**Product**
A low-cost round robot vacuum cleaner for small homes with hard floors. Retailers sell it under their own names. The owner presses one button, leaves it to work and empties it by hand.

**Why now**
We have component lines and a tool room of our own. One set of tools must serve every retailer.

**Volume and cost**
- 100,000 a year
- €24 ex works

**Targets**
- Body at most 330 mm across and 80 mm tall. Flexible parts may reach past the edge. Each millimetre less height reaches under more furniture.
- At most 1.8 kg empty, to be lifted with one hand
- 650 ml dust bin, emptied without tools
- Two hours of cleaning per charge. Rating label as for the rest of the range: 7.4 V, 9.6 W mean.
- At least 0.2 m/s on a clear floor
- Crosses 6 mm door thresholds
- Picks up dust, hair, sand and crumbs, also along walls
- Drives set patterns, so it must turn where it stands

**Behaviour**
- Notices furniture ahead at 5 N or less, and tells left from right
- Does not drive off stairs
- Stops its drives when lifted

**Must fit**
- Our packed adapter: 12 V, 1 A, with a 5.5 × 2.1 mm barrel plug. Full charge within 6 hours.

**Safety and service**
- IEC 60335-2-2
- Worn sweeping parts change by hand, the battery with one screwdriver

**Open**
Layout, materials, processes and suppliers.

**Design reasoning**

**What two hours at 9.6 W allows**

The label fixes the energy: 9.6 W for two hours is 19.2 Wh. Two 18650 cells of 2600 mAh in series would give 7.4 × 2.6 = 19.2 Wh, with nothing spare: worn to 80%, they would last 1.6 h. So I take cells of 3500 mAh, about the most an 18650 holds. They give 7.4 × 3.5 = 25.9 Wh new, and 20.7 Wh when worn to 80%. I share the power out as 5 W for the fan, 2.5 W for the wheels, 1.5 W for sweeping and 0.5 W for logic. On a clear floor the wheel motors should draw little more than half of the 0.3 A each that they take at rated torque.

A powered brush roller in the floor inlet would lift more, but another 5 W makes 29 Wh, more than even a new pack holds. It also needs a sixth motor, which €24 does not buy. So I use plain suction, with two side brushes to bring the dirt in. Each brush turns 88 mm out and 78 mm ahead of the centre and sweeps a 73 mm radius. That reaches 11 mm past the side, for walls. The end of the inlet is 59 mm from the brush axis, so the bristles sweep across it.

**Wheels in the middle, bin between them**

A single driven and steered unit saves a motor but follows patterns poorly. Two driven wheels turn the robot on the spot. Their axle lies 6 mm behind the centre, so the turning body sweeps a radius of 156 mm. An axle 60 mm back would sweep 210 mm and catch chair legs.

The bin could be a drawer at the rear. About 2 N of dirt there, some 85 mm behind the axle, would take 1.5 N off a front caster that carries only about 4 N. It would also push the fan out of the tail. I put the bin between the wheels, where filling it hardly shifts the balance, and lift it out through a lid. The battery stands on edge ahead of it, the caster is in the nose and the fan in the tail.

The height adds up from the floor: underside at 8 mm, bin from 11 to 61, bin cover to 64, lid top at 70.5, rim at 72. The body is 300 mm across.

**A gearbox that is also the suspension**

At 1.5 kg I expect about 5.3 N on each tyre. For a 6 mm threshold, a 60 mm wheel must lift its load about a point √(30² − 24²) = 18 mm ahead, which takes 5.3 × 18 = 95 N·mm. A 32 mm can motor gives 2 mN·m at 6,500 rpm. Through 90 to 1, at about 0.66 efficiency, that is 0.12 N·m and 72 rpm, or 0.23 m/s.

Three steps of 39/13 and one of 40/12 make the 90. The brushes drop one step for 30 to 1 and about 167 rpm. Both trains use the same four gear mouldings, 18 gears in each robot.

The last pinion sets the module. At 0.12 N·m its tooth carries 10 N. Taken at the tip of one tooth, over the 4.2 mm of face in mesh, that is 10 × 1.29 / (4.2 × 0.94² / 6) = 21 MPa. Module 0.5 with the same tooth counts would raise it by 44%, so the last stage is 0.6. A stalled wheel can reach 0.5 N·m, and the same sum gives 87 MPa, above the yield of acetal. Cutting the motor after a stall comes too late, so the motor driver must limit the current. Held to 0.25 N·m, the tooth sees 43 MPa, and the wheel still has more than twice what the threshold takes. If teeth fail even so, the last gears must be metal.

A gearbox sliding in vertical guides can bind under a side push. Mine swings about its own motor's axis, so the motor leads hardly move. The axle is 54.6 mm ahead of the pivot and drops 14 mm through 15 degrees. A 7 N spring on a 27.5 mm lever gives 7 × 27.5 / 54.6 = 3.5 N at the tyre. That is less than the wheel's load, so the arm rests on its upper stop in use. When the robot is lifted the arm falls, and its horn trips a microswitch.

**Feeling furniture and stairs**

At 0.23 m/s the robot carries 0.04 J. A bumper that yields 3.5 mm at about 3 N absorbs only 0.01 J, so the rim of the base must take the rest.

A bumper that only slides back is deaf to a slanting hit. This one floats on four posts in kite-shaped eyes, and two leaf springs push it home. Two microswitches, 45 degrees either side of the nose, tell left from right.

Three infrared sensors look down near the front rim. The centre one is 27.5 mm ahead of the caster's contact point, which leaves 0.12 s to stop.

**Air**

I estimate 2 l/s in use. The riser is 66 × 5.4 mm, so the air climbs at 5.6 m/s. That lifts sand and crumbs, but hardly rice. A soft nozzle ends 3.5 mm above the floor, with a wiper behind it. Both press into seats in the underside and pull out by hand. A wiper screwed down under the bin would need a tool, and the robot opened.

The bin's end walls slope 8 degrees, so dropping it in presses it against both foam gaskets. The air passes a flap, a mesh and a pleated element, then the 62 mm impeller, and leaves through 14 slots in the underside. The slots in the rear wall are blind.

**Making 100,000**

At this volume almost everything is injection moulded:
- ABS for shells, base, bin and wheels
- PA6 for gearbox housings and the caster roller
- acetal for gears, impeller, caster fork and latch
- TPE for tyres, nozzle and wiper
- PC for the button and sensor windows

Main walls are 2 mm, the side wall 2.4 and inner pieces 1.6. General draft is 0.6 degrees. Where mould halves shut along an edge the faces lean 3 degrees or more. Several hooks stand over windows, so the core forms their undersides without a lifter.

Foam, felt, mesh and the rubber flap are die-cut. The leaf springs are stamped and the caster stem is cold-headed. I buy the motors, pack, switches, filter element, tufts, pins and screws. All five motors share one 32 mm frame, and apart from the motors' own screws there are only two tapping sizes.

**Leads, assembly, service**

The main board lies across the front, with keyed plugs on its edges. Leads run round the bin well and through forks on the wheel covers, with slack at the arms. A 3 A fuse guards the pack, a 1.5 A fuse the charging socket and a resettable one the fan.

The base is built from above: floor sensors, gearboxes, fan, switches, bumper, boards. The caster and the battery go in from below. The top, with lid, panel and bin, closes it with six screws from underneath. Nozzle, wiper and brushes go on last. The brushes pull off by hand, and the battery door has one screw.

**Check against the brief**

- Size: met, 301 mm across at the switch knob, which stands 1 mm proud, and 72 mm tall, or 78 with the deeper bin. The limits are 330 and 80.
- Mass: 1.5 kg estimated, to be weighed.
- Bin: met as a box, about 660 ml inside. Missed as room for dirt: the filter and its clean side leave about 580 ml. Six millimetres more height, at about 13 ml each, would give 580 + 78 = 658 ml, to be measured. Bin, filter, shell and bumper must all grow by that much, though the robot then reaches under less furniture. The bumper's webs lean, so longer ones end 0.3 mm further in, and the eyes round its posts have to be worked out again.
- Two hours: to be tested. On paper a new pack gives 25.9 / 9.6 = 2.7 h, and one worn to 80% gives 2.2 h.
- 7.4 V and 9.6 W: voltage met; the power sums to 9.5 W, to be measured.
- Speed: met at 7.4 V, 0.23 m/s. Below about 6.5 V, near the end of a charge, it may fall under 0.2; to be tested. If it does, the wheel motors need a faster winding.
- 6 mm threshold: to be tested. The torque is enough, but the tyre needs a grip of about 0.75, so its lugs must catch the edge. The brush caps clear by 1 mm.
- Pick-up: to be tested; rice is doubtful.
- Turning on the spot: met. There are no encoders, so turns are timed and the patterns will drift.
- Contact: to be tested. I expect 2.5 to 3.5 N head-on, and no signal beyond about 75 degrees from the nose.
- Stairs: missed in reverse, where the robot is blind and could fall on someone; to be tested forwards. It needs a floor sensor behind each wheel too, at the cost of two more boards and leads. Two things have to be worked out: room for their sockets on the main board, whose edges are full, and a place for the right one beside the charging port.
- Stop when lifted: switches fitted, to be tested.
- Adapter: met, with a 5.5 × 2.1 mm socket. Charging 3500 mAh at 0.88 A takes 4 h plus the taper. With 0.1 A for the logic that draws at most 0.98 A, and the adapter gives 1 A; the 6 h limit is to be tested.
- IEC 60335-2-2: to be tested.
- Service: met for brushes, battery and bin. The floor wiper pulls out by hand too; whether it stays in when a threshold drags on it is to be tested.
- One button: met, as long as the slide switch at the charging socket is left on.
- One set of tools: met, since no moulding carries a name. Each retailer's is printed on; its place is still to be drawn.
- €24: not costed; parts, tools and assembly have to be priced before release. Plain suction, shared motors and gears, timed turns and few screw sizes serve it. The 3500 mAh cells cost more than 2600 mAh ones.

The deeper bin, the rear floor sensors and the wheels' current limit are not yet in the model below, and release waits for all three.

design.py (build123d, millimetres) builds the pieces and their assembly, and ends with product, the parts list, where each made piece names the folder of its shop programs. Its other words: bodies: what moves as one, the first standing still; joins: how the copies of a body hold; joints: a tree, each at 0 in the pose drawn; stops: copies that meet at the end of a range; couples: gears, screws, belts and cables; followers: pushed along until they touch; rolls: how it runs on the floor; springs: their two ends; cables: drawn only; order: each copy with the way it comes from, and how far; show: about six seconds of the product at work; along: threaded on before the wire is fixed; bends: pressed aside as the other moves; limbs: a latch, tab or flap that bends as part of its piece; yearly: how many are made in a year; spec: the ratings, loads, sizes and flows of such a product; drives: what moves each axis. Part 1 of 4:

FILE: design.py
"""Round robot vacuum cleaner: two driven wheels, two side brushes, suction into a 650 ml bin.

+y is forward (the bumper), +x the robot's right, z = 0 the floor. Shells stand in this frame; modules have their own.
"""

from functools import cache
from math import acos, asin, atan2, cos, degrees, hypot, pi, radians, sin, sqrt, tan

from build123d import *


# Mouldings
WALL = 2  # shells
OUTER_WALL = 2.4  # side wall and bumper
THIN = 1.6  # inner pieces
RIB = 1.2
DRAFT = 0.6  # degrees
LEAD = 0.3  # chamfer at the mouth of a bore
SHUT_DRAFT = 3.2  # degrees, where the mould's halves shut on each other along a piece's edge
FILLET, THIN_FILLET, RIB_FILLET = WALL / 2, THIN / 2, RIB / 2  # inside corners
THIN_ROUND = THIN_FILLET + THIN  # the outside of such a corner

# Screws for plastics: thread, length, head, head height, pilot hole, clearance hole, boss
BIG_D, BIG_L, BIG_HEAD, BIG_HEAD_H, BIG_PILOT, BIG_CLEAR, BIG_BOSS = 2.9, 9.5, 5.5, 2.4, 2.3, 3.4, 5.8
SMALL_D, SMALL_L, SMALL_HEAD, SMALL_HEAD_H, SMALL_PILOT, SMALL_CLEAR, SMALL_BOSS = 2.2, 6.5, 4.2, 1.8, 1.7, 2.6, 4.4
WASHER_D, WASHER_BORE, WASHER_T = 8, 2.7, 0.8  # DIN 9021 M2.5

# Body
R_BODY = 150
WALL_LEAN = 3  # degrees
Z_UNDER = 8  # ground clearance
Z_FLOOR = Z_UNDER + WALL
Z_BAND = 14  # foot of the dark band
Z_SEAM = 21  # foot of the white shell
Z_RIM = 72.5  # corner of wall and rim, before rounding
R_VALLEY, Z_VALLEY = 138, 69  # the rim falls to here, and the ring rises to the lid
R_LID, Z_LID = 125, 70.5
R_STEP = R_LID + 0.7  # recess that takes lid and panel
Z_LID_UNDER = Z_LID - WALL
Z_DECK = 66
Z_DECK_UNDER = Z_DECK - WALL
R_CROWN, CROWN_BLEND = 131, 5  # the ring ends here behind the bumper
R_SHELF, Z_SHELF = 136.3, 65.5  # floor of the gap behind the bumper's lip
Y_SHELL_END = -4.5
NOTCH_W, Z_NOTCH = 20, 63.5
R_BASE = 148.8
R_BASE_FRONT = 143.8  # leaves the bumper its travel
R_FLAT = 139.5  # flat of the underside
R_LAP, Z_LAP = 147.7, 24  # lip inside the shell
TOWERS = [(70, 102), (134, -28), (56, -88)]  # shell screws of the right half
Z_TOWER, TOWER_BORE = 44, 7
VENT_X, VENT_PITCH, VENTS, VENT_R, VENT_W, VENT_L = 46, 6, 7, 125, 3, 18  # exhaust in the underside
Z_RIB = 20  # ribs on the floor of the right half
FLOOR_RIBS = [((-1, -64), (56, -64)), ((56, -64), (56, -84)), ((22, -45.5), (22, -74)), ((60, -87), (82.4, -80.5)), ((22, -110), (22, -135)), ((-1, -118), (40, -118)),
              ((94, -90), (94, -101)), ((113, -47), (126.5, -51.5)), ((39, 92.2), (39, 131)), ((39, 64), (70, 64)), ((39, 96), (66, 100)), ((73, 105), (85, 108))]
Y_FENCE, Z_FENCE = 4.5, 58  # closes the bumper's end gaps

# Blind grille in the rear wall
SLOTS, SLOT_PITCH, SLOT_W, SLOT_H, SLOT_DEEP, SLOT_FLANK = 19, 6.55, 4.2, 24.5, 1.25, 40
Z_SLOT, SLOT_RISE = 24, 0.21  # foot of the chevron, and its slope
FIELD_X, FIELD_MARGIN, FIELD_DEEP = 61.5, 2.1, 0.3

# Lid, panel and button
Y_LID, LID_CORNER = 73.6, 20
Y_PANEL, Y_PANEL_TIP = 74.7, 71.5
Y_BUTTON = 74
CUTOUT, SURROUND, BEAD, BUTTON = (72, 29), (70.6, 27.6), (64, 25), (58, 19.5)  # pills, length and width
Z_BEAD = 71.3
FLUTES, FLUTE_PITCH, FLUTE_LAND, FLUTE_DEEP = 35, 5.75, 0.6, 0.35
LID_FLUTES, LID_FLUTE_DEEP = 85, 0.06  # at half the pitch of the panel's
HINGE_X, HINGE_Y, HINGE_Z, HINGE_W = 69.5, 90, 64.5, 13  # goosenecks
HINGE_D, HINGE_PIN_L, NECK_T, LID_OPEN = 4, 3.5, 4, 100
CRANK, CRANK_W = 3.3, 2.5  # the neck ends ahead of its pivot, so that it stops under a deep rib
X_PIVOT = HINGE_X + HINGE_W / 2 + CRANK_W
Y_STRIKE, Z_STRIKE, CATCH_W, CATCH_T, CATCH_BITE, CATCH_BEND, CATCH_TIP = -119, 53, 10, 1.2, 1, 6, 5
LID_RIBS = [(-52, 104), (-72, 92), (-92, 74)]  # y and half length
LID_PADS = [(60, 40), (60, -39)]  # hold the bin down
PANEL_SCREWS, Z_PANEL_BOSS = [(57, 81), (85, 80), (40, 108)], 63.5
BUTTON_SCREW, Z_BUTTON_BOARD, BUTTON_TRAVEL = (35, 80), 61.5, 0.35
BUTTON_FLOAT, BUTTON_TILT = 0.3, 1.1  # room above its flange and under its legs
BUTTON_BOARD = (-39, 39, 68, 85)
TACT_W, TACT_BODY, TACT_H, TACT_D = 6, 3.5, 4.3, 3.5  # tactile switch 6 x 6 x 4.3

# Bumper
BUMPER_INSET = 0.3
Y_BUMPER_END, Z_BUMPER_RIM = 2, 71.6
R_LIP, Z_LIP, LIP_T = 137, 68.4, 2.2
Z_BUMPER_FOOT, BUMPER_TRAVEL = 15, 3.5  # it floats: this far back, or less far back and to either side
EYE_FLANK = 30  # degrees from fore and aft, of the seat in which each post centres the bumper
WEB_LEAN, WEB_T, WEB_DRAFT = SHUT_DRAFT, 1.9, 0.5  # inner edge, top thickness and draft of its webs
FRONT_GUIDE, END_GUIDE, PUSH_X = (39, 122), (132.3, 14.5), 56  # guide posts, and the web that a spring presses on
Z_EYE, EYE_H, EYE_SPAN, EYE_DEEP, GUSSET_H = Z_SEAM + 0.3, 4, 14, 5.8, 6
Z_GUIDE = Z_EYE + EYE_H + 0.3
BUMP_ANGLE, BUMP_WEB = 45, (-3, 142)  # each switch lies this far round from the nose, where a web works it
BUMP_LEVER_L, BUMP_ARM, BUMP_SLANT, BUMP_GAP = 21, 16, 14, 0.2  # the lever is slanted toward the nose, so that a frontal hit trips it too
BUMP_LUG_W, BUMP_LUG_PROUD, BUMP_LUG_LAND = 8, 0.8, 3  # lugs on the base's rim stop the bumper before a switch bottoms
LEAF_SCREW, LEAF_PEG, Z_LEAF = (24, 106), 6, 34
LEAF_PRELOAD = 8  # degrees
LEAF_T, LEAF_W, LEAF_R, LEAF_FOOT, LEAF_KNEE, LEAF_PAST = 0.25, 5, 1.2, (-4, 9, -4, 5), 11, 4

# Microswitch 12.8 x 6.5 x 5.8 with lever
SWITCH_L, SWITCH_H, SWITCH_T, SWITCH_BELOW, SWITCH_PITCH, SWITCH_HOLE = 12.8, 6.5, 5.8, 1.5, 6.5, 2
SWITCH_PLUNGER, SWITCH_PINS, SWITCH_PIN_L = (-1.5, 1.6), (-5.08, 0, 5.08), 3.5
LEVER_AT, LEVER_L, LEVER_W, LEVER_LIFT, LEVER_SWING = (-5.4, 5.3), 10.8, 3.2, 12.5, 10.5

# Can motor 32 x 19.5, two M2.5 holes 22 apart
MOTOR_D, MOTOR_L, MOTOR_BOSS, MOTOR_BOSS_H, MOTOR_PITCH, SHAFT_D, SHAFT_L = 32, 19.5, 6.2, 1.9, 22, 2, 7
MOTOR_TAGS = [(-MOTOR_D / 2 - 2.5, y, 1 - MOTOR_L) for y in (-2.5, 2.5)]
MOTOR_SCREWS = [(0, MOTOR_PITCH / 2), (0, -MOTOR_PITCH / 2)]
PRESS = 0.06  # interference of plastics on pins and pegs
KNURL_D, KNURL_BORE = 2.07, 1.97  # straight knurl on 2 mm steel, and its hole in acetal

# Gear trains: x from the motor to the output, z from the motor's face
FINE, FINE_PINION, FINE_WHEEL = 0.5, 13, 39
COARSE, COARSE_PINION, COARSE_WHEEL = 0.6, 12, 40
SHIFT, BACKLASH, ADDENDUM = 0.3, 0.12, 0.9
FINE_SPAN = FINE * (FINE_PINION + FINE_WHEEL) / 2
COARSE_SPAN = COARSE * (COARSE_PINION + COARSE_WHEEL) / 2
Z_GEAR, GEAR_STEP, GEAR_FACE, OUTPUT_FACE, END_FLOAT = 2.3, 3, 2.5, 4.2, 0.2
GEAR_L, LAST_GEAR_L, PINION_L, PINION_NOSE = 6, 7.5, 3.5, 5.9
WHEEL_GEARS, BRUSH_GEARS = 3, 2  # two-step gears in each train: 90 to 1 and 30 to 1
PIN_D, PIN_L, PIN_BOSS = 2, 14, 4.6  # ISO 2338
AXLE_D, AXLE_FLATS, AXLE_JOURNAL, AXLE_END, TAIL_D, TAIL_L, RUN = 8, 6, 13.1, 19.7, 5, 4.3, 0.16
AXLE_NOTCH, NOTCH_L = 3.42, 1.2  # takes the barbs of a side brush
BOX_R, BOX_WALL, SKIRT, BUSH_D = 15.6, 1.75, 2, 11.5
COLLAR_R, COLLAR_L, FLANGE_R = 17.7, 5, 19.3
HORN_T, HORN_L, HORN_TOP, HORN_EYE = 3, 11, 28, (3, 27.5)
BOX_EAR = (30, 20.5)

# Wheels and their wells, right side
WHEEL_D, TYRE_W, RIM_R, CARCASS_R, LUGS, RIM_KEYS = 60, 15, 26, 28, 20, 6
STRETCH = 0.6  # the tyre is moulded 2.3% under the rim
Y_AXLE, X_ARM, WHEEL_OFFSET, ARM_DROP = -6, 84.5, 20, 15
Z_AXLE = WHEEL_D / 2
ARM_L = WHEEL_GEARS * FINE_SPAN + COARSE_SPAN
Y_PIVOT = Y_AXLE - ARM_L
STUB_D, STUB_L = 8, 7
WELL_X, WELL_Y = (83.8, 104.6, 122.5), (-80.6, -39.5, 25.5)
Y_WELL_OPEN, Z_ROOF, HUMP_R = -52, 52, 32.2
WELL_SCREWS = [(90, -86), (111, -45.5), (128.3, -11), (88, 31)]
WELL_DOWELS, DOWEL_D = [(97.5, -85), (127, -3)], 2
DROP_SWITCH, SPRING_X, Y_SPRING_HOOK, HOOK_T, HOOK_W, HORN_HOLE = (98.6, -45.9), 85.6, -8, 2.8, 3, 2.5
SPRING_D, SPRING_WIRE, SPRING_COILS = 6, 0.6, 32  # 7 N, which holds the arm down with two thirds of the wheel's load
CABLE_FORKS = [(94, -25), (94, 12)]

# Side brushes, right side
BRUSH_AT, BRUSH_TURN, Z_BRUSH_BOX = (88, 78), 126, 43
BRUSH_R, TUFTS, TUFT_D, HUB_R, HUB_RING = 73, 6, 3, 13, 2.4
Z_TUFT, DROOP, TUFT_TURN = 11, 20, 30  # the tufts leave the hub this many degrees down, and so press on the floor
Z_HUB_RIM, Z_CAP = Z_TUFT - HUB_RING * tan(radians(DROOP)), 7
FINGER_X, FINGER_T, FINGER_W, JAW_T = 3.93, 1.07, 4.4, 2
BRUSH_WELL_R, Z_BRUSH_WELL, WELL_MOUTH = 15.5, 23.4, (23, 11.6)
FELT_D, FELT_T = 16, 1.5

# Caster
Y_CASTER, CASTER_WELL_R, Z_CASTER_WELL, Z_SOCKET = 110.5, 16, 23, 33
ROLLER_D, ROLLER_W, TRAIL, ROLLER_PIN_L = 16, 10, 5, 16
FORK_R, Z_FORK_SKIRT, Z_FORK_HUB, CHEEK_T, Z_SKID = 15, 10.5, 17.6, 2.2, 3.2
STEM_D, STEM_HEAD, STEM_HEAD_H, STEM_L, CLIP_GROOVE, CLIP_D, CLIP_T = 4, 6.5, 1.3, 17.6, 3.2, 7, 0.6

# Bin: it is a wedge, which presses its two gaskets
BIN_X, BIN_Y, BIN_Z, BIN_CORNER, BIN_SLOPE, BIN_TAPER = 77.6, (-45.5, 56.5), (11, 61), 10, 8, 1
BIN_DENT = (40, 38, 19.2)  # room for the wiper's seat: half width, rear face, roof
WELL_SIDE, WELL_END, Z_WELL_FOOT = 2.2, 1, 12
COVER_GASKET_T, COVER_GAP, COVER_GASKET_W, LAP_DEEP, UPSTAND = 2, 1.4, 3.2, 7.2, 3
Z_COVER = BIN_Z[1] + COVER_GAP
KNUCKLE_X, Y_KNUCKLE, KNUCKLE_R, KNUCKLE_W, LUG_W, COVER_OPEN = 50, BIN_Y[0] - 2.9, 2.6, 9.4, 3, 180
LATCH_AT, LATCH_R, LATCH_PAD, LATCH_OPEN = (57.3, 66.2), 2.1, (20, 12.3), 12  # a press on its pad rocks the hook off the ledge
LEDGE_W, Y_LEDGE, Z_LEDGE, LATCH_BITE = 14, 57.3, 58.6, 0.9
LATCH_SPRING_D, LATCH_WIRE, LATCH_COILS, LATCH_PRELOAD, Y_LATCH_SPRING, Z_LATCH_SPRING = 4, 0.4, 7, 2.5, 49, 59.6
Y_HANDLE, Z_HANDLE, HANDLE_X, HANDLE_L, HANDLE_W, HANDLE_GRIP, HANDLE_T, HANDLE_PIVOT = 5.5, 65.7, 58, 38, 5, 11, 3, 2.5
DISH, DISH_DEEP = (-15, 15, 14, 38), 8  # lets a finger under the handle
DUCT_W, DUCT_H, HOOD_FACE, GASKET_W, GASKET_T, GASKET_GAP = 66, 14, 3.2, 2, 1.5, 1.1
Z_INLET, Z_OUTLET = 32, 49.9  # middles of the two windows
FILTER_X, FILTER_Y, FRAME_WALL, MESH_T, PLEATS = 42, (-35, -23), 1.5, 0.3, 16
SEAL_W, SEAL_T, SEAL_GAP, SEAL_R = 3.4, 3, 2.3, 2  # foam round the filter
FILTER_TAB = (20, 12)  # too long for the room behind the filter, so it goes in one way only
X_GUIDE, Z_FILTER = FILTER_X + SEAL_GAP - 0.25, (BIN_Z[0] + THIN, Z_COVER - COVER_GASKET_T)  # its room, from the floor to the cover's gasket
FLAP, FLAP_T, FLAP_TOP = (70, 20), 0.5, 3

# Floor inlet
INLET_Y, Z_NOZZLE = (53.5, 58.9), 3.5
NOZZLE_SEAT, NOZZLE_PLUG = (INLET_Y[1] + THIN, 66.5), 8
LIP_X, LIP_SEAT, LIP_PLUG, LIP_BLADE, Z_LIP_EDGE = 36, (42.2, 47.2), 6, 1.4, 1

# Fan, about its own axis
Y_FAN, Z_FAN, Z_VOLUTE = -92, 31, 41.6
VOLUTE = [(-34, 37, 35), (-34, -14, 25), (-24, -24), (-42, -24), (-42, -44.5), (40.5, -44.5, 42), (40.5, 37, 39)]
FAN_FEET, FOOT_SEAT = [(-40.5, -10), (34, 29), (37, -30.5)], 0.8
FAN_SCREWS = [(-37.6, 4), (44.1, 2), (21.5, -42), (-22, -48.1)]
IMPELLER_R, EYE_R, BLADES, BLADE_T, BLADE_SWEEP = 31, 15, 11, 1, 38
PAD_D, PAD_T = 22, 2

# Battery: two 18650 cells, one above the other
PACK, Z_PACK, END_PAD = (70, 18.8, 37.2), 11.2, (12, 28, 5)  # foam at one end takes up packs of 69 to 72
X_PACK, Z_PACK_PLUG = 1.3, 28  # its plug hangs beside it in the bay
BAY, DOOR, DOOR_T, DOOR_SCREW_X, TONGUE_W = (-42, 40, 69.7, 89.9), (-50, 52, 68.2, 91.4), 1.8, 46.5, 10
Y_BAY = (BAY[2] + BAY[3]) / 2
Z_BAY = Z_PACK + PACK[2]
LEAD_NOTCH, Z_LEAD_NOTCH = (BAY[0] - 3, BAY[0] + 6, Y_BAY - 6, Y_BAY + 6), 42

# Charging port, in a frame turned so that it faces -y
PORT_TURN, PORT_W, Z_PORT_TOP, R_PORT = 53.5, 11.6, 36.8, 148.8
JACK_W, JACK_H, JACK_L, JACK_FRONT, JACK_AXIS, JACK_MOUTH = 9, 11, 14.5, 13.7, 6.5, 6.4  # barrel socket 5.5 x 2.1
Z_PORT_BOARD, PORT_SCREW, PORT_BOARD_X, PORT_BOARD_R = 24.5, (13, -139), 17, (132, 145, 147.4)
SLIDER, SLIDER_TRAVEL, SLIDE_LEVER = (6.7, 2.7, 1.4), 1.5, (1.3, 1.1, 1.8)  # slide switch under the socket
KNOB_H, KNOB_L, KNOB_RIB = 3.1, 2.7, 0.8  # the knob on its lever
KNOB_TAIL_W, KNOB_TAIL_L, KNOB_TAIL_T, KNOB_HOOK, KNOB_HOOK_T = 5, 1.7, 0.65, 1.1, 0.9  # its hook behind the base's rim

# Boards
BOARD_T, SMALL_BOARD_T, CLIFF_BOARD_T = 1.6, 1.2, 0.8
Z_BOARD, BOARD_X, BOARD_Y, BOARD_SHOULDER = 52, 50, (60.5, 124), (32, 111)
BOARD_SCREWS = [(28, 64.5), (11.5, 119.5)]
CLIFF_R, CLIFF_ANGLES = 133, (64, 0, -64)  # left, centre and right, in degrees from the front
CLIFF_WIRES, BUTTON_WIRES = [(6.8, y) for y in (-1.9, 0, 1.9)], [(x, 81) for x in (19, 21, 23)]  # holes of the leads
PORT_WIRES = [(x, -134) for x in (-10.4, -7.9, 7.9, 10.4)]
CLIFF_BOARD, CLIFF_SCREW, CLIFF_CUP, CLIFF_EYE, Z_CLIFF = (30, 8), 12, (18, 7.6), 4, 15.6
# JST sockets: pitch, side margin, height, length behind and before the pins
SOCKETS = {"PH": (2, 1.95, 4.8, 1.35, 6.25), "XH": (2.5, 2.45, 6.1, 2.3, 9.2), "ZH": (1.5, 2.25, 3.7, 2, 4)}
PLUG_OUT = 2.5
SIGNAL_WIRE, MOTOR_WIRE, POWER_WIRE, WIRE_COLOURS = 0.9, 1.1, 1.4, ("red", "black", "yellow", "blue")
# Sockets on the main board: series, ways, place on the edge, turn (90 faces +x). Leads that fit the same socket have the same kind of pin-out
CONNECTORS = {
    "left wheel": ("PH", 4, (-BOARD_X, 67), -90), "right wheel": ("PH", 4, (BOARD_X, 67), 90),
    "fan": ("XH", 2, (-BOARD_X, 80), -90), "port": ("XH", 4, (BOARD_X, 79.25), 90),
    "left brush": ("PH", 2, (-BOARD_X, 89.5), -90), "right brush": ("PH", 2, (BOARD_X, 89.5), 90),
    "left cliff": ("PH", 3, (-BOARD_X, 98), -90), "right cliff": ("PH", 3, (BOARD_X, 98), 90),
    "left bumper": ("ZH", 2, (-BOARD_X, 106.5), -90), "right bumper": ("ZH", 2, (BOARD_X, 106.5), 90),
    "centre cliff": ("PH", 3, (0, BOARD_Y[1]), 180), "button": ("PH", 3, (21, BOARD_Y[1]), 180),
    "battery": ("XH", 3, (-22.5, BOARD_Y[1]), 180),
}


# ---------------------------------------------------------------- sketches and features

def slope(angle):
    return tan(radians(angle))


def both(*points):
    """The points of the right half, and their twins on the left."""
    return [(side * x, y) for side in (-1, 1) for x, y in points]


def outline(*corners):
    """A polygon; a corner's third number rounds it."""
    with BuildSketch() as sketch:
        Polygon(*[corner[:2] for corner in corners], align=None)
        for x, y, *radius in corners:
            if any(radius):
                fillet(sketch.vertices().sort_by_distance((x, y, 0))[0], radius[0])
    return sketch.sketch


def rect(x0, x1, y0, y1, r=0):
    return outline((x0, y0, r), (x1, y0, r), (x1, y1, r), (x0, y1, r))


def discs(d, *points):
    with BuildSketch() as sketch:
        with Locations(*(points or [(0, 0)])):
            Circle(d / 2)
    return sketch.sketch


def link(d, a, b):
    """A round-ended bar from a to b."""
    with BuildSketch() as sketch:
        SlotCenterPoint(((a[0] + b[0]) / 2, (a[1] + b[1]) / 2), b, d)
    return sketch.sketch


def pill(size, grow=0):
    """A pill about the button's middle."""
    x = (size[0] - size[1]) / 2
    return link(size[1] + 2 * grow, (-x, Y_BUTTON), (x, Y_BUTTON))


def grown(sketch, amount):
    with BuildSketch() as larger:
        add(sketch)
        offset(amount=amount)
    return larger.sketch


def prism(sketch, z0, z1, draft=0, on=Plane.XY):
    """The sketch, true to size at z0, extruded to z1. A positive draft narrows it on the way."""
    solids = []
    for face in [f for one in (sketch if isinstance(sketch, list) else [sketch]) for f in one.faces()]:
        solid = Solid.extrude(Pos(0, 0, z0) * face, (0, 0, z1 - z0))
        if draft:
            sides = [side for side in solid.faces() if abs(side.normal_at().Z) < 0.5]
            solid = solid.draft(sides, Plane((0, 0, z0), z_dir=(0, 0, z1 - z0)), draft)
        solids.append(on.location * solid)
    return Part(solids)


def turned(*corners):
    """An outline in (r, z), revolved about z."""
    return Solid.revolve((Plane.XZ * outline(*corners)).face(), 360, Axis.Z)


def across(*corners, x=R_BODY + 10):
    """An outline in (y, z), extruded to both sides."""
    return prism(outline(*corners), -x, x, on=Plane.YZ)


def attach(shape, pair=False, mode=Mode.ADD):
    """Adds a feature to the piece in hand; pair: on the left as well."""
    solids = [s for one in (shape if isinstance(shape, list) else [shape]) for s in one.solids()]
    add(solids + [s.mirror(Plane.YZ) for s in solids if pair], mode=mode)


def remove(shape, pair=False):
    attach(shape, pair, Mode.SUBTRACT)


def pad(sketch, z0, z1, draft=0, on=Plane.XY, pair=False):
    attach(prism(sketch, z0, z1, draft, on), pair)


def pocket(sketch, z0, z1, draft=0, on=Plane.XY, pair=False):
    remove(prism(sketch, z0, z1, draft, on), pair)


def level(shape, z):
    """The flat faces at that height."""
    return shape.faces().filter_by(Plane.XY).filter_by_position(Axis.Z, z - 0.01, z + 0.01)


def roots(shape, z, way=1):
    """The edges in which walls stand on the faces at that height; way -1: they hang under them."""
    walls = {edge for face in shape.faces() if any(way * ((side @ 0.5).Z - z) > 0.01 for side in face.edges()) for edge in face.edges()}
    return level(shape, z).edges().filter_by(lambda edge: edge in walls)


def inside_corners(shape, z):
    """The edges, from that height up, in which two faces meet in a sharp inside corner."""
    normals = {}
    for face in shape.faces():
        for edge in face.edges().filter_by(lambda edge: (edge @ 0.5).Z > z - 0.01):
            normals.setdefault(edge, []).append(face.normal_at(edge @ 0.5))
    return ShapeList(edge for edge, (one, *other) in normals.items() if other and one.get_angle(other[0]) > 45 and shape.is_inside(edge @ 0.5 + (one - other[0]) * 0.05))


def eased(shape, z, radius):
    """The shape with the edges of its face at that height rounded."""
    return shape.solid().fillet(radius, level(shape, z).edges())


def rooted(shape, radius, z=Z_FLOOR, way=1):
    """Walls or posts that stand on the face at z (way -1: hang under it), each with a fillet round its foot."""
    walls = []
    for solid in shape.solids():
        wall = solid.split(Plane((0, 0, z), z_dir=(0, 0, way)))
        wall += prism(grown(Pos(0, 0, -z) * level(wall, z)[0], radius + 0.05), z, z - way * 0.1)
        walls.append(wall.solid().fillet(radius, roots(wall, z, way)))
    return walls


def pilots(points, mouth, end, big=False):
    """Holes for tapping screws, with their lead-ins."""
    r, lead = (BIG_PILOT if big else SMALL_PILOT) / 2, 0.4 if end > mouth else -0.4
    hole = turned((0, mouth), (r + 0.3, mouth), (r, mouth + lead), (r - abs(end - mouth) * slope(DRAFT), end), (0, end))
    remove([Pos(*at) * hole for at in points])


def bosses(points, tip, root, depth, big=False):
    pad(discs(BIG_BOSS if big else SMALL_BOSS, *points), tip, root, -DRAFT)
    pilots(points, tip, tip + (depth if root > tip else -depth), big)


def posts(points, tip, depth, big=False, z=Z_FLOOR):
    """Screw bosses that stand in a fillet."""
    attach(rooted(prism(discs(BIG_BOSS if big else SMALL_BOSS, *points), tip, z, -DRAFT), RIB_FILLET, z))
    pilots(points, tip, tip - depth, big)


def lead_in(d, points, mouth, way, size=LEAD, on=Plane.XY):
    """Chamfers the mouths of bores, which run that way (1 or -1) from that height."""
    cone = turned((0, mouth), (d / 2 + size, mouth), (d / 2 - size, mouth + 2 * way * size), (0, mouth + 2 * way * size))
    remove([on.location * Pos(*at) * cone for at in points])


def pegs(points, z):
    """Two pegs that a microswitch is pressed onto."""
    pad(discs(SWITCH_HOLE + PRESS, *points), z, z + SWITCH_T - 1)
    pad(discs(SWITCH_HOLE + PRESS, *points), z + SWITCH_T - 1, z + SWITCH_T - 0.5, 30)


def switch_holes(at):
    return [(at[0] + side * SWITCH_PITCH / 2, at[1]) for side in (-1, 1)]


def spot(place, x, y):
    at = (place * Pos(x, y)).position
    return at.X, at.Y


# ---------------------------------------------------------------- shell, bumper, lid, panel, button

def wall_radius(z):
    return R_BODY - (z - Z_SEAM) * slope(WALL_LEAN)


def outside_wall(depth):
    """All that lies outside the wall, from that depth on."""
    return turned((wall_radius(0) - depth, 0), (R_BODY + 20, 0), (R_BODY + 20, Z_RIM), (wall_radius(Z_RIM) - depth, Z_RIM))


def ahead_of_shell(y=Y_SHELL_END):
    """All that lies before the ends of the rear wall."""
    return across((y, Z_RIM + 1), (y + (Z_RIM + 1) * slope(DRAFT), 0), (R_BODY + 30, 0), (R_BODY + 30, Z_RIM + 1), x=R_BODY + 30)


def behind_bumper():
    return across((Y_BUMPER_END, Z_RIM + 1), (Y_BUMPER_END - (Z_RIM + 1) * slope(DRAFT), 0), (-R_BODY - 30, 0), (-R_BODY - 30, Z_RIM + 1))


def bin_y(end, z, grow=0):
    """The bin's rear (0) or front (1) face at height z."""
    return BIN_Y[end] + (1 if end else -1) * (grow - (BIN_Z[1] - z) * slope(BIN_SLOPE))


def tub(z0, z1, side=0, ends=0):
    """The bin's wedge between two heights, grown at its sides and ends."""
    x0, x1 = (BIN_X + side - (BIN_Z[1] - z) * slope(BIN_TAPER) for z in (z0, z1))
    with BuildPart() as wedge:
        add(across((bin_y(0, z0, ends), z0), (bin_y(1, z0, ends), z0), (bin_y(1, z1, ends), z1), (bin_y(0, z1, ends), z1)))
        add(prism(outline((-x0, z0), (x0, z0), (x1, z1), (-x1, z1)), -R_BODY, R_BODY, on=Plane.XZ), mode=Mode.INTERSECT)
        fillet([e for e in wedge.edges() if abs(e.tangent_at().Z) > 0.5], BIN_CORNER + ends)
    return wedge.part


def well_niches(grow, top):
    x = KNUCKLE_W / 2 + LUG_W + 1.3 + grow
    hinges = [prism(rect(side * KNUCKLE_X - x, side * KNUCKLE_X + x, Y_KNUCKLE - KNUCKLE_R - 1.2 - grow, BIN_Y[0] + 5), Z_LEDGE - 6 - grow, top, -DRAFT) for side in (-1, 1)]
    return hinges + [prism(rect(-x, x, BIN_Y[1] - 5, LATCH_AT[0] + LATCH_R + 0.5 + grow), Z_LEDGE - 3 - grow, top, -DRAFT)]


def lid_corner():
    y = Y_LID - LID_CORNER
    return sqrt((R_LID - LID_CORNER) ** 2 - y * y), y


def lid_outline(grow=0):
    with BuildSketch() as sketch:
        Circle(R_LID + grow)
        with Locations((0, Y_LID + grow)):
            Rectangle(2 * R_BODY, R_BODY, align=(Align.CENTER, Align.MIN), mode=Mode.SUBTRACT)
        fillet(sketch.vertices().group_by(Axis.Y)[-1], LID_CORNER + grow)
    return sketch.sketch


def grille_slots():
    slot, slots = prism(rect(-SLOT_W / 2, SLOT_W / 2, -SLOT_H / 2, SLOT_H / 2, 1.6), 0, -SLOT_DEEP, SLOT_FLANK), []
    for k in range(SLOTS):
        x = (k - SLOTS // 2) * SLOT_PITCH
        z = Z_SLOT + SLOT_RISE * hypot(x, SLOT_PITCH / 2) + SLOT_H / 2
        slots.append(Rot(0, 0, degrees(asin(x / wall_radius(z)))) * Pos(0, -wall_radius(z), z) * Rot(90 - WALL_LEAN, 0, 0) * slot)
    return slots


def grille_field():
    low, high, rise = Z_SLOT - FIELD_MARGIN, Z_SLOT + SLOT_H + FIELD_MARGIN, FIELD_X * SLOT_RISE
    return outline((-FIELD_X, low + rise, 1), (0, low, 30), (FIELD_X, low + rise, 1), (FIELD_X, high + rise, 1), (0, high, 30), (-FIELD_X, high + rise, 1))


def port_opening():
    return Rot(0, 0, PORT_TURN) * prism(rect(-PORT_W / 2, PORT_W / 2, -R_BODY - 2, -R_BODY + 6), Z_PORT_TOP, Z_SEAM - 1, -DRAFT)


def wall_inside():
    """The foot and the head of the rear wall's inner face, in (r, z)."""
    z = Z_RIM - 2.8
    return (wall_radius(Z_LAP) - OUTER_WALL, Z_LAP + 0.3), (wall_radius(z) - OUTER_WALL, z)


def make_shell():
    half, (foot, head) = NOTCH_W / 2, wall_inside()
    with BuildPart() as shell:
        add(turned((0, Z_DECK), (0, Z_DECK_UNDER), (R_STEP + THIN, Z_DECK_UNDER), (R_STEP + THIN + 0.1, Z_LID_UNDER - 0.2), (R_VALLEY, Z_VALLEY - WALL),
                   (*head, 0.8), foot, (R_BODY - WALL - 0.1, Z_LAP + 0.3),
                   (R_BODY - WALL, Z_SEAM), (R_BODY, Z_SEAM), (wall_radius(Z_RIM), Z_RIM, 1.2),
                   (R_VALLEY, Z_VALLEY), (R_STEP + 0.1, Z_LID, 0.4), (R_STEP, Z_DECK)))
        # the front half steps down to a shelf under the bumper's lip
        attach(turned((R_CROWN - THIN, Z_LID_UNDER), (R_CROWN - THIN + 0.1, Z_DECK_UNDER), (R_LIP, Z_DECK_UNDER), (R_LIP, Z_LID_UNDER)) & ahead_of_shell(Y_SHELL_END - THIN))
        x, y = R_CROWN + CROWN_BLEND, Y_SHELL_END + CROWN_BLEND
        blend = prism(rect(R_CROWN - 1, x, Y_SHELL_END - 1, y), Z_SHELF, Z_RIM) - prism(discs(2 * CROWN_BLEND + 0.1, (x, y)), Z_SHELF, Z_RIM, -1)
        remove((turned((R_CROWN - 0.1, Z_RIM + 1), (R_CROWN, Z_SHELF), (R_SHELF, Z_SHELF), (R_SHELF, 1), (R_BODY + 5, 1), (R_BODY + 5, Z_RIM + 1)) & ahead_of_shell()) - [blend, blend.mirror(Plane.YZ)])
        x = BUMPER_TRAVEL / 2 + 1.3  # room for the bumper's webs
        pocket([rect(u - x, u + x, v - BUMPER_TRAVEL - 1.2, v + 1.5) for u, v in web_tips()], Z_DECK_UNDER, Z_SHELF, pair=True)
        # the recess follows the lid's front corners
        x, y = lid_corner()
        filler = (rect(x, R_BODY, y + 11, Y_PANEL_TIP - 0.4) & discs(2 * R_STEP + 2)) - discs(2 * LID_CORNER + 1.6, (x, y))
        pad(filler, Z_LID - 0.15, Z_DECK - 1, -DRAFT, pair=True)
        # finger notch
        y_back = Y_STRIKE - THIN
        attach(across((-R_VALLEY, Z_VALLEY - WALL + 0.1), (-R_STEP - 0.4, Z_NOTCH - 1.8), (Y_STRIKE, Z_NOTCH - 1.8), (Y_STRIKE, Z_DECK - 1), (-R_STEP - 1, Z_DECK - 1), (-R_STEP - 1, Z_LID - 1), (-R_VALLEY, Z_VALLEY - 1))
               & prism(rect(-half - THIN, half + THIN, -R_BODY, Y_STRIKE + 1), Z_NOTCH - 2, Z_RIM, -DRAFT))
        remove(across((-R_VALLEY, Z_VALLEY + 0.1), (-R_STEP, Z_NOTCH), (y_back, Z_NOTCH), (y_back, Z_RIM), (-R_VALLEY, Z_RIM))
               & prism(rect(-half, half, -R_BODY, Y_STRIKE), Z_RIM, Z_NOTCH - 1, DRAFT))
        # strike and slot for the lid's catch
        pad(rect(-CATCH_W / 2 - 2, CATCH_W / 2 + 2, y_back, Y_STRIKE), Z_NOTCH - 1.8, Z_STRIKE, DRAFT)
        pocket(rect(-CATCH_W / 2 - 1, CATCH_W / 2 + 1, Y_STRIKE, Y_STRIKE + 4), Z_DECK_UNDER, Z_DECK)
        remove(across((Y_STRIKE, Z_DECK_UNDER), (Y_STRIKE, Z_DECK), (Y_STRIKE - 1, Z_DECK), x=CATCH_W / 2 + 1))
        # bin well, with niches for the bin's hinges and latch, open where the two hoods stand
        attach([rooted(wall, FILLET, Z_DECK_UNDER, -1)[0] for wall in [tub(Z_WELL_FOOT, Z_DECK, WELL_SIDE + THIN, WELL_END + THIN)] + well_niches(RIB, Z_DECK)])
        remove([tub(Z_WELL_FOOT - 1, Z_DECK + 1, WELL_SIDE, WELL_END)] + well_niches(0, Z_DECK + 1))
        x = DUCT_W / 2 + HOOD_FACE + 1
        pocket(rect(-x - 1, x + 1, BIN_Y[1] - 15, BIN_Y[1] + 5), Z_INLET + DUCT_H / 2 + HOOD_FACE + 1, Z_WELL_FOOT - 1, -DRAFT)
        pocket(rect(-x, x, BIN_Y[0] - 6, BIN_Y[0] + 15), Z_OUTLET + DUCT_H / 2 + HOOD_FACE + 1, Z_WELL_FOOT - 1, -DRAFT)
        # cradles and slots for the lid's hinges
        edge, r = X_PIVOT + 0.4, HINGE_D / 2 + 0.1
        pad(rect(edge, edge + HINGE_PIN_L + 1.6, HINGE_Y - r - WALL, HINGE_Y + r + WALL), Z_DECK_UNDER, HINGE_Z - r - THIN, DRAFT, pair=True)
        pocket(link(2 * r, (HINGE_Y, HINGE_Z), (HINGE_Y, Z_DECK + 4)), edge - 1, edge + HINGE_PIN_L, on=Plane.YZ, pair=True)
        pocket(rect(HINGE_X - HINGE_W / 2 - 0.4, edge, Y_LID - NECK_T - 1, HINGE_Y + CRANK + r + 0.5), Z_DECK_UNDER, Z_DECK, pair=True)
        # window for the button board, and cups for the panel's bosses
        pocket(rect(BUTTON_BOARD[0] - 2, BUTTON_BOARD[1] + 2, Y_BUTTON - 12, BUTTON_BOARD[3] + 2, 2), Z_DECK_UNDER, Z_DECK)
        pad(discs(SMALL_BOSS + 4, *both(*PANEL_SCREWS)), Z_DECK_UNDER, Z_PANEL_BOSS - THIN, 5)
        pocket(discs(SMALL_BOSS + 0.3, *both(*PANEL_SCREWS)), Z_PANEL_BOSS, Z_DECK, -10)
        pocket(discs(SMALL_CLEAR, *both(*PANEL_SCREWS)), Z_PANEL_BOSS - THIN, Z_PANEL_BOSS)
        bosses(both(TOWERS[0], TOWERS[2]), Z_TOWER, Z_DECK_UNDER + 0.5, 20, big=True)
        bosses(both(TOWERS[1]), Z_TOWER, Z_VALLEY - 1, 22.5, big=True)
        # ribs that keep the microswitches on their pegs
        u, v = DROP_SWITCH
        pad(bump_switch() * rect(-2, 2, -RIB / 2, RIB / 2), Z_EYE + SWITCH_T + 0.4, Z_DECK_UNDER, -DRAFT, pair=True)
        pad(rect(u - 6, u - 6 + RIB, v - 4, v), Z_ROOF + SWITCH_T + 0.4, Z_DECK_UNDER, -DRAFT, pair=True)
        # blind grille and port
        remove(prism(grille_field(), 120, R_BODY + 2, on=Plane.XZ) & outside_wall(FIELD_DEEP))
        remove(grille_slots())
        remove(port_opening())
    return shell.part


def web_radius(z):
    """The inner edge of the bumper's webs."""
    return R_LIP - (Z_LIP - LIP_T - z) * slope(WEB_LEAN)


def web_thickness(z):
    return WEB_T - 2 * (Z_LIP + 2 - z) * slope(WEB_DRAFT)


def eye_places():
    """The middles of the right half's eyes; y points to the bumper's wall."""
    return [Pos(x, y + BUMPER_TRAVEL / 2) * Rot(0, 0, turn) for (x, y), turn in ((FRONT_GUIDE, 0), (END_GUIDE, -90))]


def web_tips():
    """Where the long webs of the right half meet the lip."""
    front, end = ([spot(at, side * EYE_SPAN / 2, 0) for side in (-1, 1)] for at in eye_places())
    return [(x, sqrt(R_LIP ** 2 - x * x)) for x, _ in front + [(PUSH_X, 0)]] + [(sqrt(R_LIP ** 2 - y * y), y) for _, y in end]


def eye_hole():
    """A kite about the post, which rests in its steep rear corner: a hit from either side slides along a flank of it, and stops on the square front corner."""
    r = SMALL_BOSS / 2 + 0.02
    rear, front = -r / sin(radians(EYE_FLANK)), BUMPER_TRAVEL + r * sqrt(2)
    x = (front - rear) / (1 + 1 / slope(EYE_FLANK))
    return outline(*[(*corner, r - 0.4) for corner in ((0, rear), (x, front - x), (0, front), (-x, front - x))])


def bump_switch():
    """The place of the right switch, whose lever lies across the way of its web."""
    touch = Pos(BUMP_WEB[0], BUMP_WEB[1] + (WEB_T - web_thickness(Z_EYE + SWITCH_T / 2)) / 2 - BUMP_GAP)
    return Rot(0, 0, -BUMP_ANGLE) * touch * Rot(0, 0, BUMP_SLANT) * Pos(-BUMP_ARM, -0.15) * Rot(0, 0, -LEVER_LIFT) * Pos(-LEVER_AT[0], -LEVER_AT[1])


def bumper_inside():
    """The bumper's inner face in (r, z), from the lip's edge down to the foot."""
    foot, top = (wall_radius(z) - BUMPER_INSET - OUTER_WALL for z in (Z_BUMPER_FOOT, Z_BUMPER_RIM))
    return (R_LIP, Z_LIP - LIP_T), (top + 0.15, Z_BUMPER_RIM - 2.9, OUTER_WALL / 2), (foot, Z_BUMPER_FOOT)


def make_bumper():
    foot, top, z_top = wall_radius(Z_BUMPER_FOOT) - BUMPER_INSET, wall_radius(Z_BUMPER_RIM) - BUMPER_INSET, Z_EYE + EYE_H
    under_lip = turned((web_radius(Z_EYE), Z_EYE), (foot - 1.5, Z_EYE), (top - 1, Z_BUMPER_RIM - 2), (R_LIP + 0.5, Z_LIP - 1), (R_LIP, Z_LIP - LIP_T))
    within_lip = turned((0, Z_EYE), (web_radius(Z_EYE), Z_EYE), (R_LIP, Z_LIP - LIP_T), (0, Z_LIP - LIP_T))
    strip = lambda x, y, t=WEB_T: rect(x - t / 2, x + t / 2, y, y + 40)
    with BuildPart() as bumper:
        add(turned((foot, Z_BUMPER_FOOT), (top, Z_BUMPER_RIM, 1.2), (R_LIP, Z_LIP, 0.5), *bumper_inside()))
        remove(behind_bumper())
        # webs for eyes, spring and switch; under a foot they come down on the base's rim
        webs = [at * strip(side * EYE_SPAN / 2, -EYE_DEEP) for at in eye_places() for side in (-1, 1)] + [strip(PUSH_X, 110), Rot(0, 0, -BUMP_ANGLE) * strip(*BUMP_WEB)]
        attach([prism(web, Z_LIP + 2, Z_EYE, WEB_DRAFT) & under_lip for web in webs], pair=True)
        # eyes that float on the base's posts, each between two gussets
        x = (EYE_SPAN + THIN) / 2
        gusset = across((0.5 - EYE_DEEP, z_top), (0, z_top + GUSSET_H), (20, z_top + GUSSET_H), (20, z_top))
        for at, post in zip(eye_places(), (FRONT_GUIDE, END_GUIDE)):
            pad((at * rect(-x, x, -EYE_DEEP, 20)) & discs(2 * web_radius(z_top)), z_top, Z_EYE, DRAFT, pair=True)
            attach([(at * (gusset & prism(strip(side * EYE_SPAN / 2, -10, THIN), z_top, z_top + GUSSET_H, DRAFT))) & within_lip for side in (-1, 1)], pair=True)
            pocket(Pos(*post) * eye_hole(), z_top, Z_EYE, -DRAFT, pair=True)
    return bumper.part


def neck_room():
    """The hollow of a gooseneck in (y, z), where the panel's edge passes as the lid opens."""
    r, y = HINGE_Y - Y_LID, HINGE_Y + CRANK - NECK_T / 2
    below = discs(2 * r, (HINGE_Y, HINGE_Z)) & rect(Y_LID - 1, HINGE_Y, HINGE_Z - r - 1, HINGE_Z)
    return below + outline((Y_LID, HINGE_Z), (HINGE_Y, HINGE_Z), (HINGE_Y, HINGE_Z - r), (y - 0.2, HINGE_Z - r), (y, HINGE_Z), (y, Z_LID), (Y_LID - 0.5, Z_LID))


def neck_width():
    return prism(rect(HINGE_X - HINGE_W / 2, HINGE_X + HINGE_W / 2, 0, R_BODY), Z_LID_UNDER, HINGE_Z - 25, SHUT_DRAFT)


def make_lid():
    r = HINGE_Y - Y_LID + NECK_T
    with BuildPart() as lid:
        with BuildSketch(Plane.XY.offset(Z_LID_UNDER)):
            add(lid_outline())
            add(pill(CUTOUT), mode=Mode.SUBTRACT)
        extrude(amount=WALL)
        fillet(lid.faces().sort_by(Axis.Z)[-1].edges(), 0.5)
        remove(flutes(LID_FLUTES, FLUTE_PITCH / 2, LID_FLUTE_DEEP) & prism(lid_outline(-1.2) - pill(CUTOUT, 1.2), Z_LID - 1, Z_LID + 1))
        # rim that lies on the deck, open at the finger notch; ribs and pads
        rim = (discs(2 * R_LID) - discs(2 * (R_LID - THIN))) & rect(NOTCH_W / 2 + 1, R_BODY, -R_BODY, 50)
        pad(rim, Z_LID_UNDER, Z_DECK, pair=True)
        pad([rect(-x, x, y - RIB / 2, y + RIB / 2) for y, x in LID_RIBS], Z_LID_UNDER, Z_DECK + 0.3)
        pad(discs(6, *both(*LID_PADS)) - discs(3.8, *both(*LID_PADS)), Z_LID_UNDER, Z_COVER + THIN + 0.15, DRAFT)
        # goosenecks on a thickened root, each with a crank to its pivot
        y0, y, y1 = (HINGE_Y + CRANK + k * NECK_T / 2 for k in (-1, 0, 1))
        pad(rect(HINGE_X - HINGE_W, HINGE_X + HINGE_W, Y_LID - 28, Y_LID - 0.5), Z_LID_UNDER, Z_LID_UNDER - RIB, 60, pair=True)
        sweep_out = discs(2 * r, (HINGE_Y, HINGE_Z)) & outline((HINGE_Y - r - 1, HINGE_Z), (HINGE_Y - r - 1, HINGE_Z - r - 1), (y1 - 0.25, HINGE_Z - r - 1), (y1, HINGE_Z))
        root = outline((HINGE_Y - r, HINGE_Z), (Y_LID, HINGE_Z), (Y_LID - 0.05, Z_LID_UNDER), (HINGE_Y - r - 0.05, Z_LID_UNDER))
        knuckle, pivot = discs(NECK_T, (y, HINGE_Z)), discs(HINGE_D, (HINGE_Y, HINGE_Z))
        attach(prism((sweep_out - neck_room()) + [root, knuckle], 0, R_BODY, on=Plane.YZ) & neck_width(), pair=True)
        pad(rect(HINGE_X, X_PIVOT, y0, y1), HINGE_Z, HINGE_Z - 6, 2, pair=True)
        pad(knuckle, HINGE_X, X_PIVOT, on=Plane.YZ, pair=True)
        pad(rect(HINGE_Y, y, HINGE_Z - HINGE_D / 2, HINGE_Z + HINGE_D / 2), X_PIVOT - CRANK_W, X_PIVOT, on=Plane.YZ, pair=True)
        pad(pivot, X_PIVOT - CRANK_W, X_PIVOT + HINGE_PIN_L, on=Plane.YZ, pair=True)
        # catch, ramped both ways: a pull of 4 N opens it
        y, nose, tip = Y_STRIKE + 0.3, Y_STRIKE - CATCH_BITE, Z_STRIKE - CATCH_TIP
        attach(across((y - 0.1, Z_LID_UNDER), (y, Z_STRIKE + 0.2), (nose, Z_STRIKE - 1.1), (nose, Z_STRIKE - 1.6), (y + CATCH_T - 0.6, tip), (y + CATCH_T - 0.08, tip), (y + CATCH_T + 0.15, Z_LID_UNDER))
               & prism(rect(-CATCH_W / 2, CATCH_W / 2, -R_BODY, 0), Z_LID_UNDER, tip - 1, DRAFT))
    return lid.part


def flutes(count, pitch, deep):
    """Shallow round grooves in the top, fore and aft."""
    with BuildSketch() as section:
        with GridLocations(pitch, 0, count, 1):
            half = (pitch - FLUTE_LAND) / 2
            r = (half * half + deep * deep) / (2 * deep)
            with Locations((0, Z_LID - deep + r)):
                Circle(r)
        with Locations((0, Z_LID)):
            Rectangle(2 * R_BODY, 2 * deep + 0.02, mode=Mode.INTERSECT)
    return prism(section.sketch, -R_BODY, R_BODY, on=Plane.XZ)


def make_panel():
    gap = Y_PANEL - Y_LID
    x, y = lid_corner()
    field = (discs(2 * R_LID) & rect(-R_BODY, R_BODY, Y_PANEL_TIP, R_BODY)) - link(2 * (LID_CORNER + gap), (-x, y), (x, y))
    with BuildPart() as panel:
        pad(field, Z_LID_UNDER, Z_LID)
        remove(flutes(FLUTES, FLUTE_PITCH, FLUTE_DEEP) & prism(discs(2 * R_LID - 2) - pill(SURROUND), Z_LID - 1, Z_LID + 1))
        remove(across((Y_PANEL - 0.1, Z_LID - 0.9), (Y_PANEL + 1.2, Z_LID + 0.4), (Y_PANEL - 0.1, Z_LID + 0.4), x=x))
        pad(pill(SURROUND), Z_LID_UNDER, Z_LID)
        pad(pill(BEAD), Z_LID, Z_BEAD, 35)
        pocket(pill(BUTTON, 0.25), Z_LID_UNDER, Z_BEAD)
        # rim that lies on the deck, keepers and stops of the lid's hinges, bosses
        pad((discs(2 * R_LID) - discs(2 * (R_LID - THIN))) & rect(-R_BODY, R_BODY, Y_PANEL + 2, R_BODY), Z_LID_UNDER, Z_DECK, 2)
        pad(rect(X_PIVOT + 0.8, X_PIVOT + HINGE_PIN_L - 0.6, HINGE_Y - 3, HINGE_Y + 4), Z_LID_UNDER, HINGE_Z + HINGE_D / 2 + 0.25, pair=True)
        (x0, _), (x1, y1), y = *PANEL_SCREWS[:2], Y_PANEL + 0.3
        beam = rect(x0 - THIN / 2, x1 + THIN / 2, y, y1 + 0.2) - rect(x0 + THIN / 2, x1 - THIN / 2, y + THIN, y1 + 0.2 - THIN)
        pad(beam, Z_LID_UNDER, Z_DECK, 1, pair=True)
        bosses(both(*PANEL_SCREWS), Z_PANEL_BOSS, Z_LID_UNDER, 5.5)
        bosses(both(BUTTON_SCREW), Z_BUTTON_BOARD, Z_LID_UNDER, 7)
    return panel.part


def make_button():
    z_flange, z_tact = Z_LID_UNDER - BUTTON_FLOAT - RIB, Z_BUTTON_BOARD + TACT_H
    with BuildPart() as button:
        pad(pill(BUTTON), z_flange + RIB, Z_BEAD)
        fillet(button.faces().sort_by(Axis.Z)[-1].edges(), 0.5)
        pocket(pill(BUTTON, -1.5), Z_BEAD, Z_BEAD - 0.5, 82)  # dished face
        # flange under the panel, stem that rests on the switch, two legs that limit its tilt
        pad(pill(BUTTON, 1.2), z_flange, z_flange + RIB)
        pocket(pill(BUTTON, -THIN), z_flange, Z_LID_UNDER + 0.6)
        pad(discs(2.6, (0, Y_BUTTON)), z_tact, Z_LID_UNDER + 0.6, -2)
        pad(discs(2, *both((BUTTON[0] / 2 - 8, Y_BUTTON))), Z_BUTTON_BOARD + BUTTON_TILT, Z_LID_UNDER + 0.6, -1)
    return button.part

# ---------------------------------------------------------------- base

def well_outline(grow=0):
    """The inside of the right wheel well."""
    (x0, x1, x2), (y0, y1, y2) = WELL_X, WELL_Y
    return outline((x0 - grow, y0 - grow, 1 + grow), (x1 + grow, y0 - grow, 6 + grow), (x1 + grow, y1 - grow, 3 - grow), (x2 + grow, y1 - grow, 3 + grow),
                   (x2 + grow, y2 + grow, 3 + grow), (x0 - grow, y2 + grow, 1 + grow))


def well_ears(at_screws, at_dowels):
    """Lugs of these widths for the wheel cover's screws and dowels, each running into the nearest wall."""
    ways = [(0, 1), (0, 1), (-1, 0), (0, -1), (0, 1), (-1, 0)]
    return [link(at_screws if (x, y) in WELL_SCREWS else at_dowels, (x, y), (x + 5 * u, y + 5 * v)) for (x, y), (u, v) in zip(WELL_SCREWS + WELL_DOWELS, ways)]


def pivot_seats():
    """The bearings of the wheel arm, half in the base and half in the wheel cover."""
    return [prism(discs(2 * COLLAR_R + 0.4, (Y_PIVOT, Z_AXLE)), WELL_X[0] - 3, WELL_X[0] + 1, on=Plane.YZ),
            prism(discs(STUB_D + 0.3, (Y_PIVOT, Z_AXLE)), WELL_X[1] - 1, WELL_X[1] + 3, on=Plane.YZ)]


def brush_frame(side=1):
    """A brush gearbox: the motor on top, the output over the brush."""
    way = Vector(side * cos(radians(BRUSH_TURN)), sin(radians(BRUSH_TURN)), 0)
    return Plane(Vector(side * BRUSH_AT[0], BRUSH_AT[1], Z_BRUSH_BOX) - way * output_x(BRUSH_GEARS), way, (0, 0, -1))


def brush_spot(x, y):
    at = brush_frame().from_local_coords((x, y))
    return at.X, at.Y


def cliff_place(angle):
    return Rot(0, 0, angle) * Pos(0, CLIFF_R)


def inlet_duct():
    """The way of the air from the floor up to the bin's window."""
    low, top = Z_INLET - DUCT_H / 2, Z_INLET + DUCT_H / 2
    sides = prism(rect(-DUCT_W / 2, DUCT_W / 2, 0, R_BODY), top + 1, Z_UNDER - 2, -DRAFT)
    return across((INLET_Y[0], Z_UNDER - 1), (INLET_Y[1], Z_UNDER - 1), (INLET_Y[1] - 0.35, top, 3), (bin_y(1, top, GASKET_GAP), top), (INLET_Y[0] + 0.2, low)) & sides


def nozzle_seat(grow=0):
    return rect(-DUCT_W / 2 - grow, DUCT_W / 2 + grow, NOZZLE_SEAT[0] - grow, NOZZLE_SEAT[1] + grow, 1.5 + grow)


def lip_seat(grow=0):
    return rect(1 - LIP_X - grow, LIP_X - 1 + grow, LIP_SEAT[0] - grow, LIP_SEAT[1] + grow, 1.5 + grow)


def lead_notch():
    return prism(rect(*LEAD_NOTCH), Z_LEAD_NOTCH, Z_BAY + THIN + 1, -3)
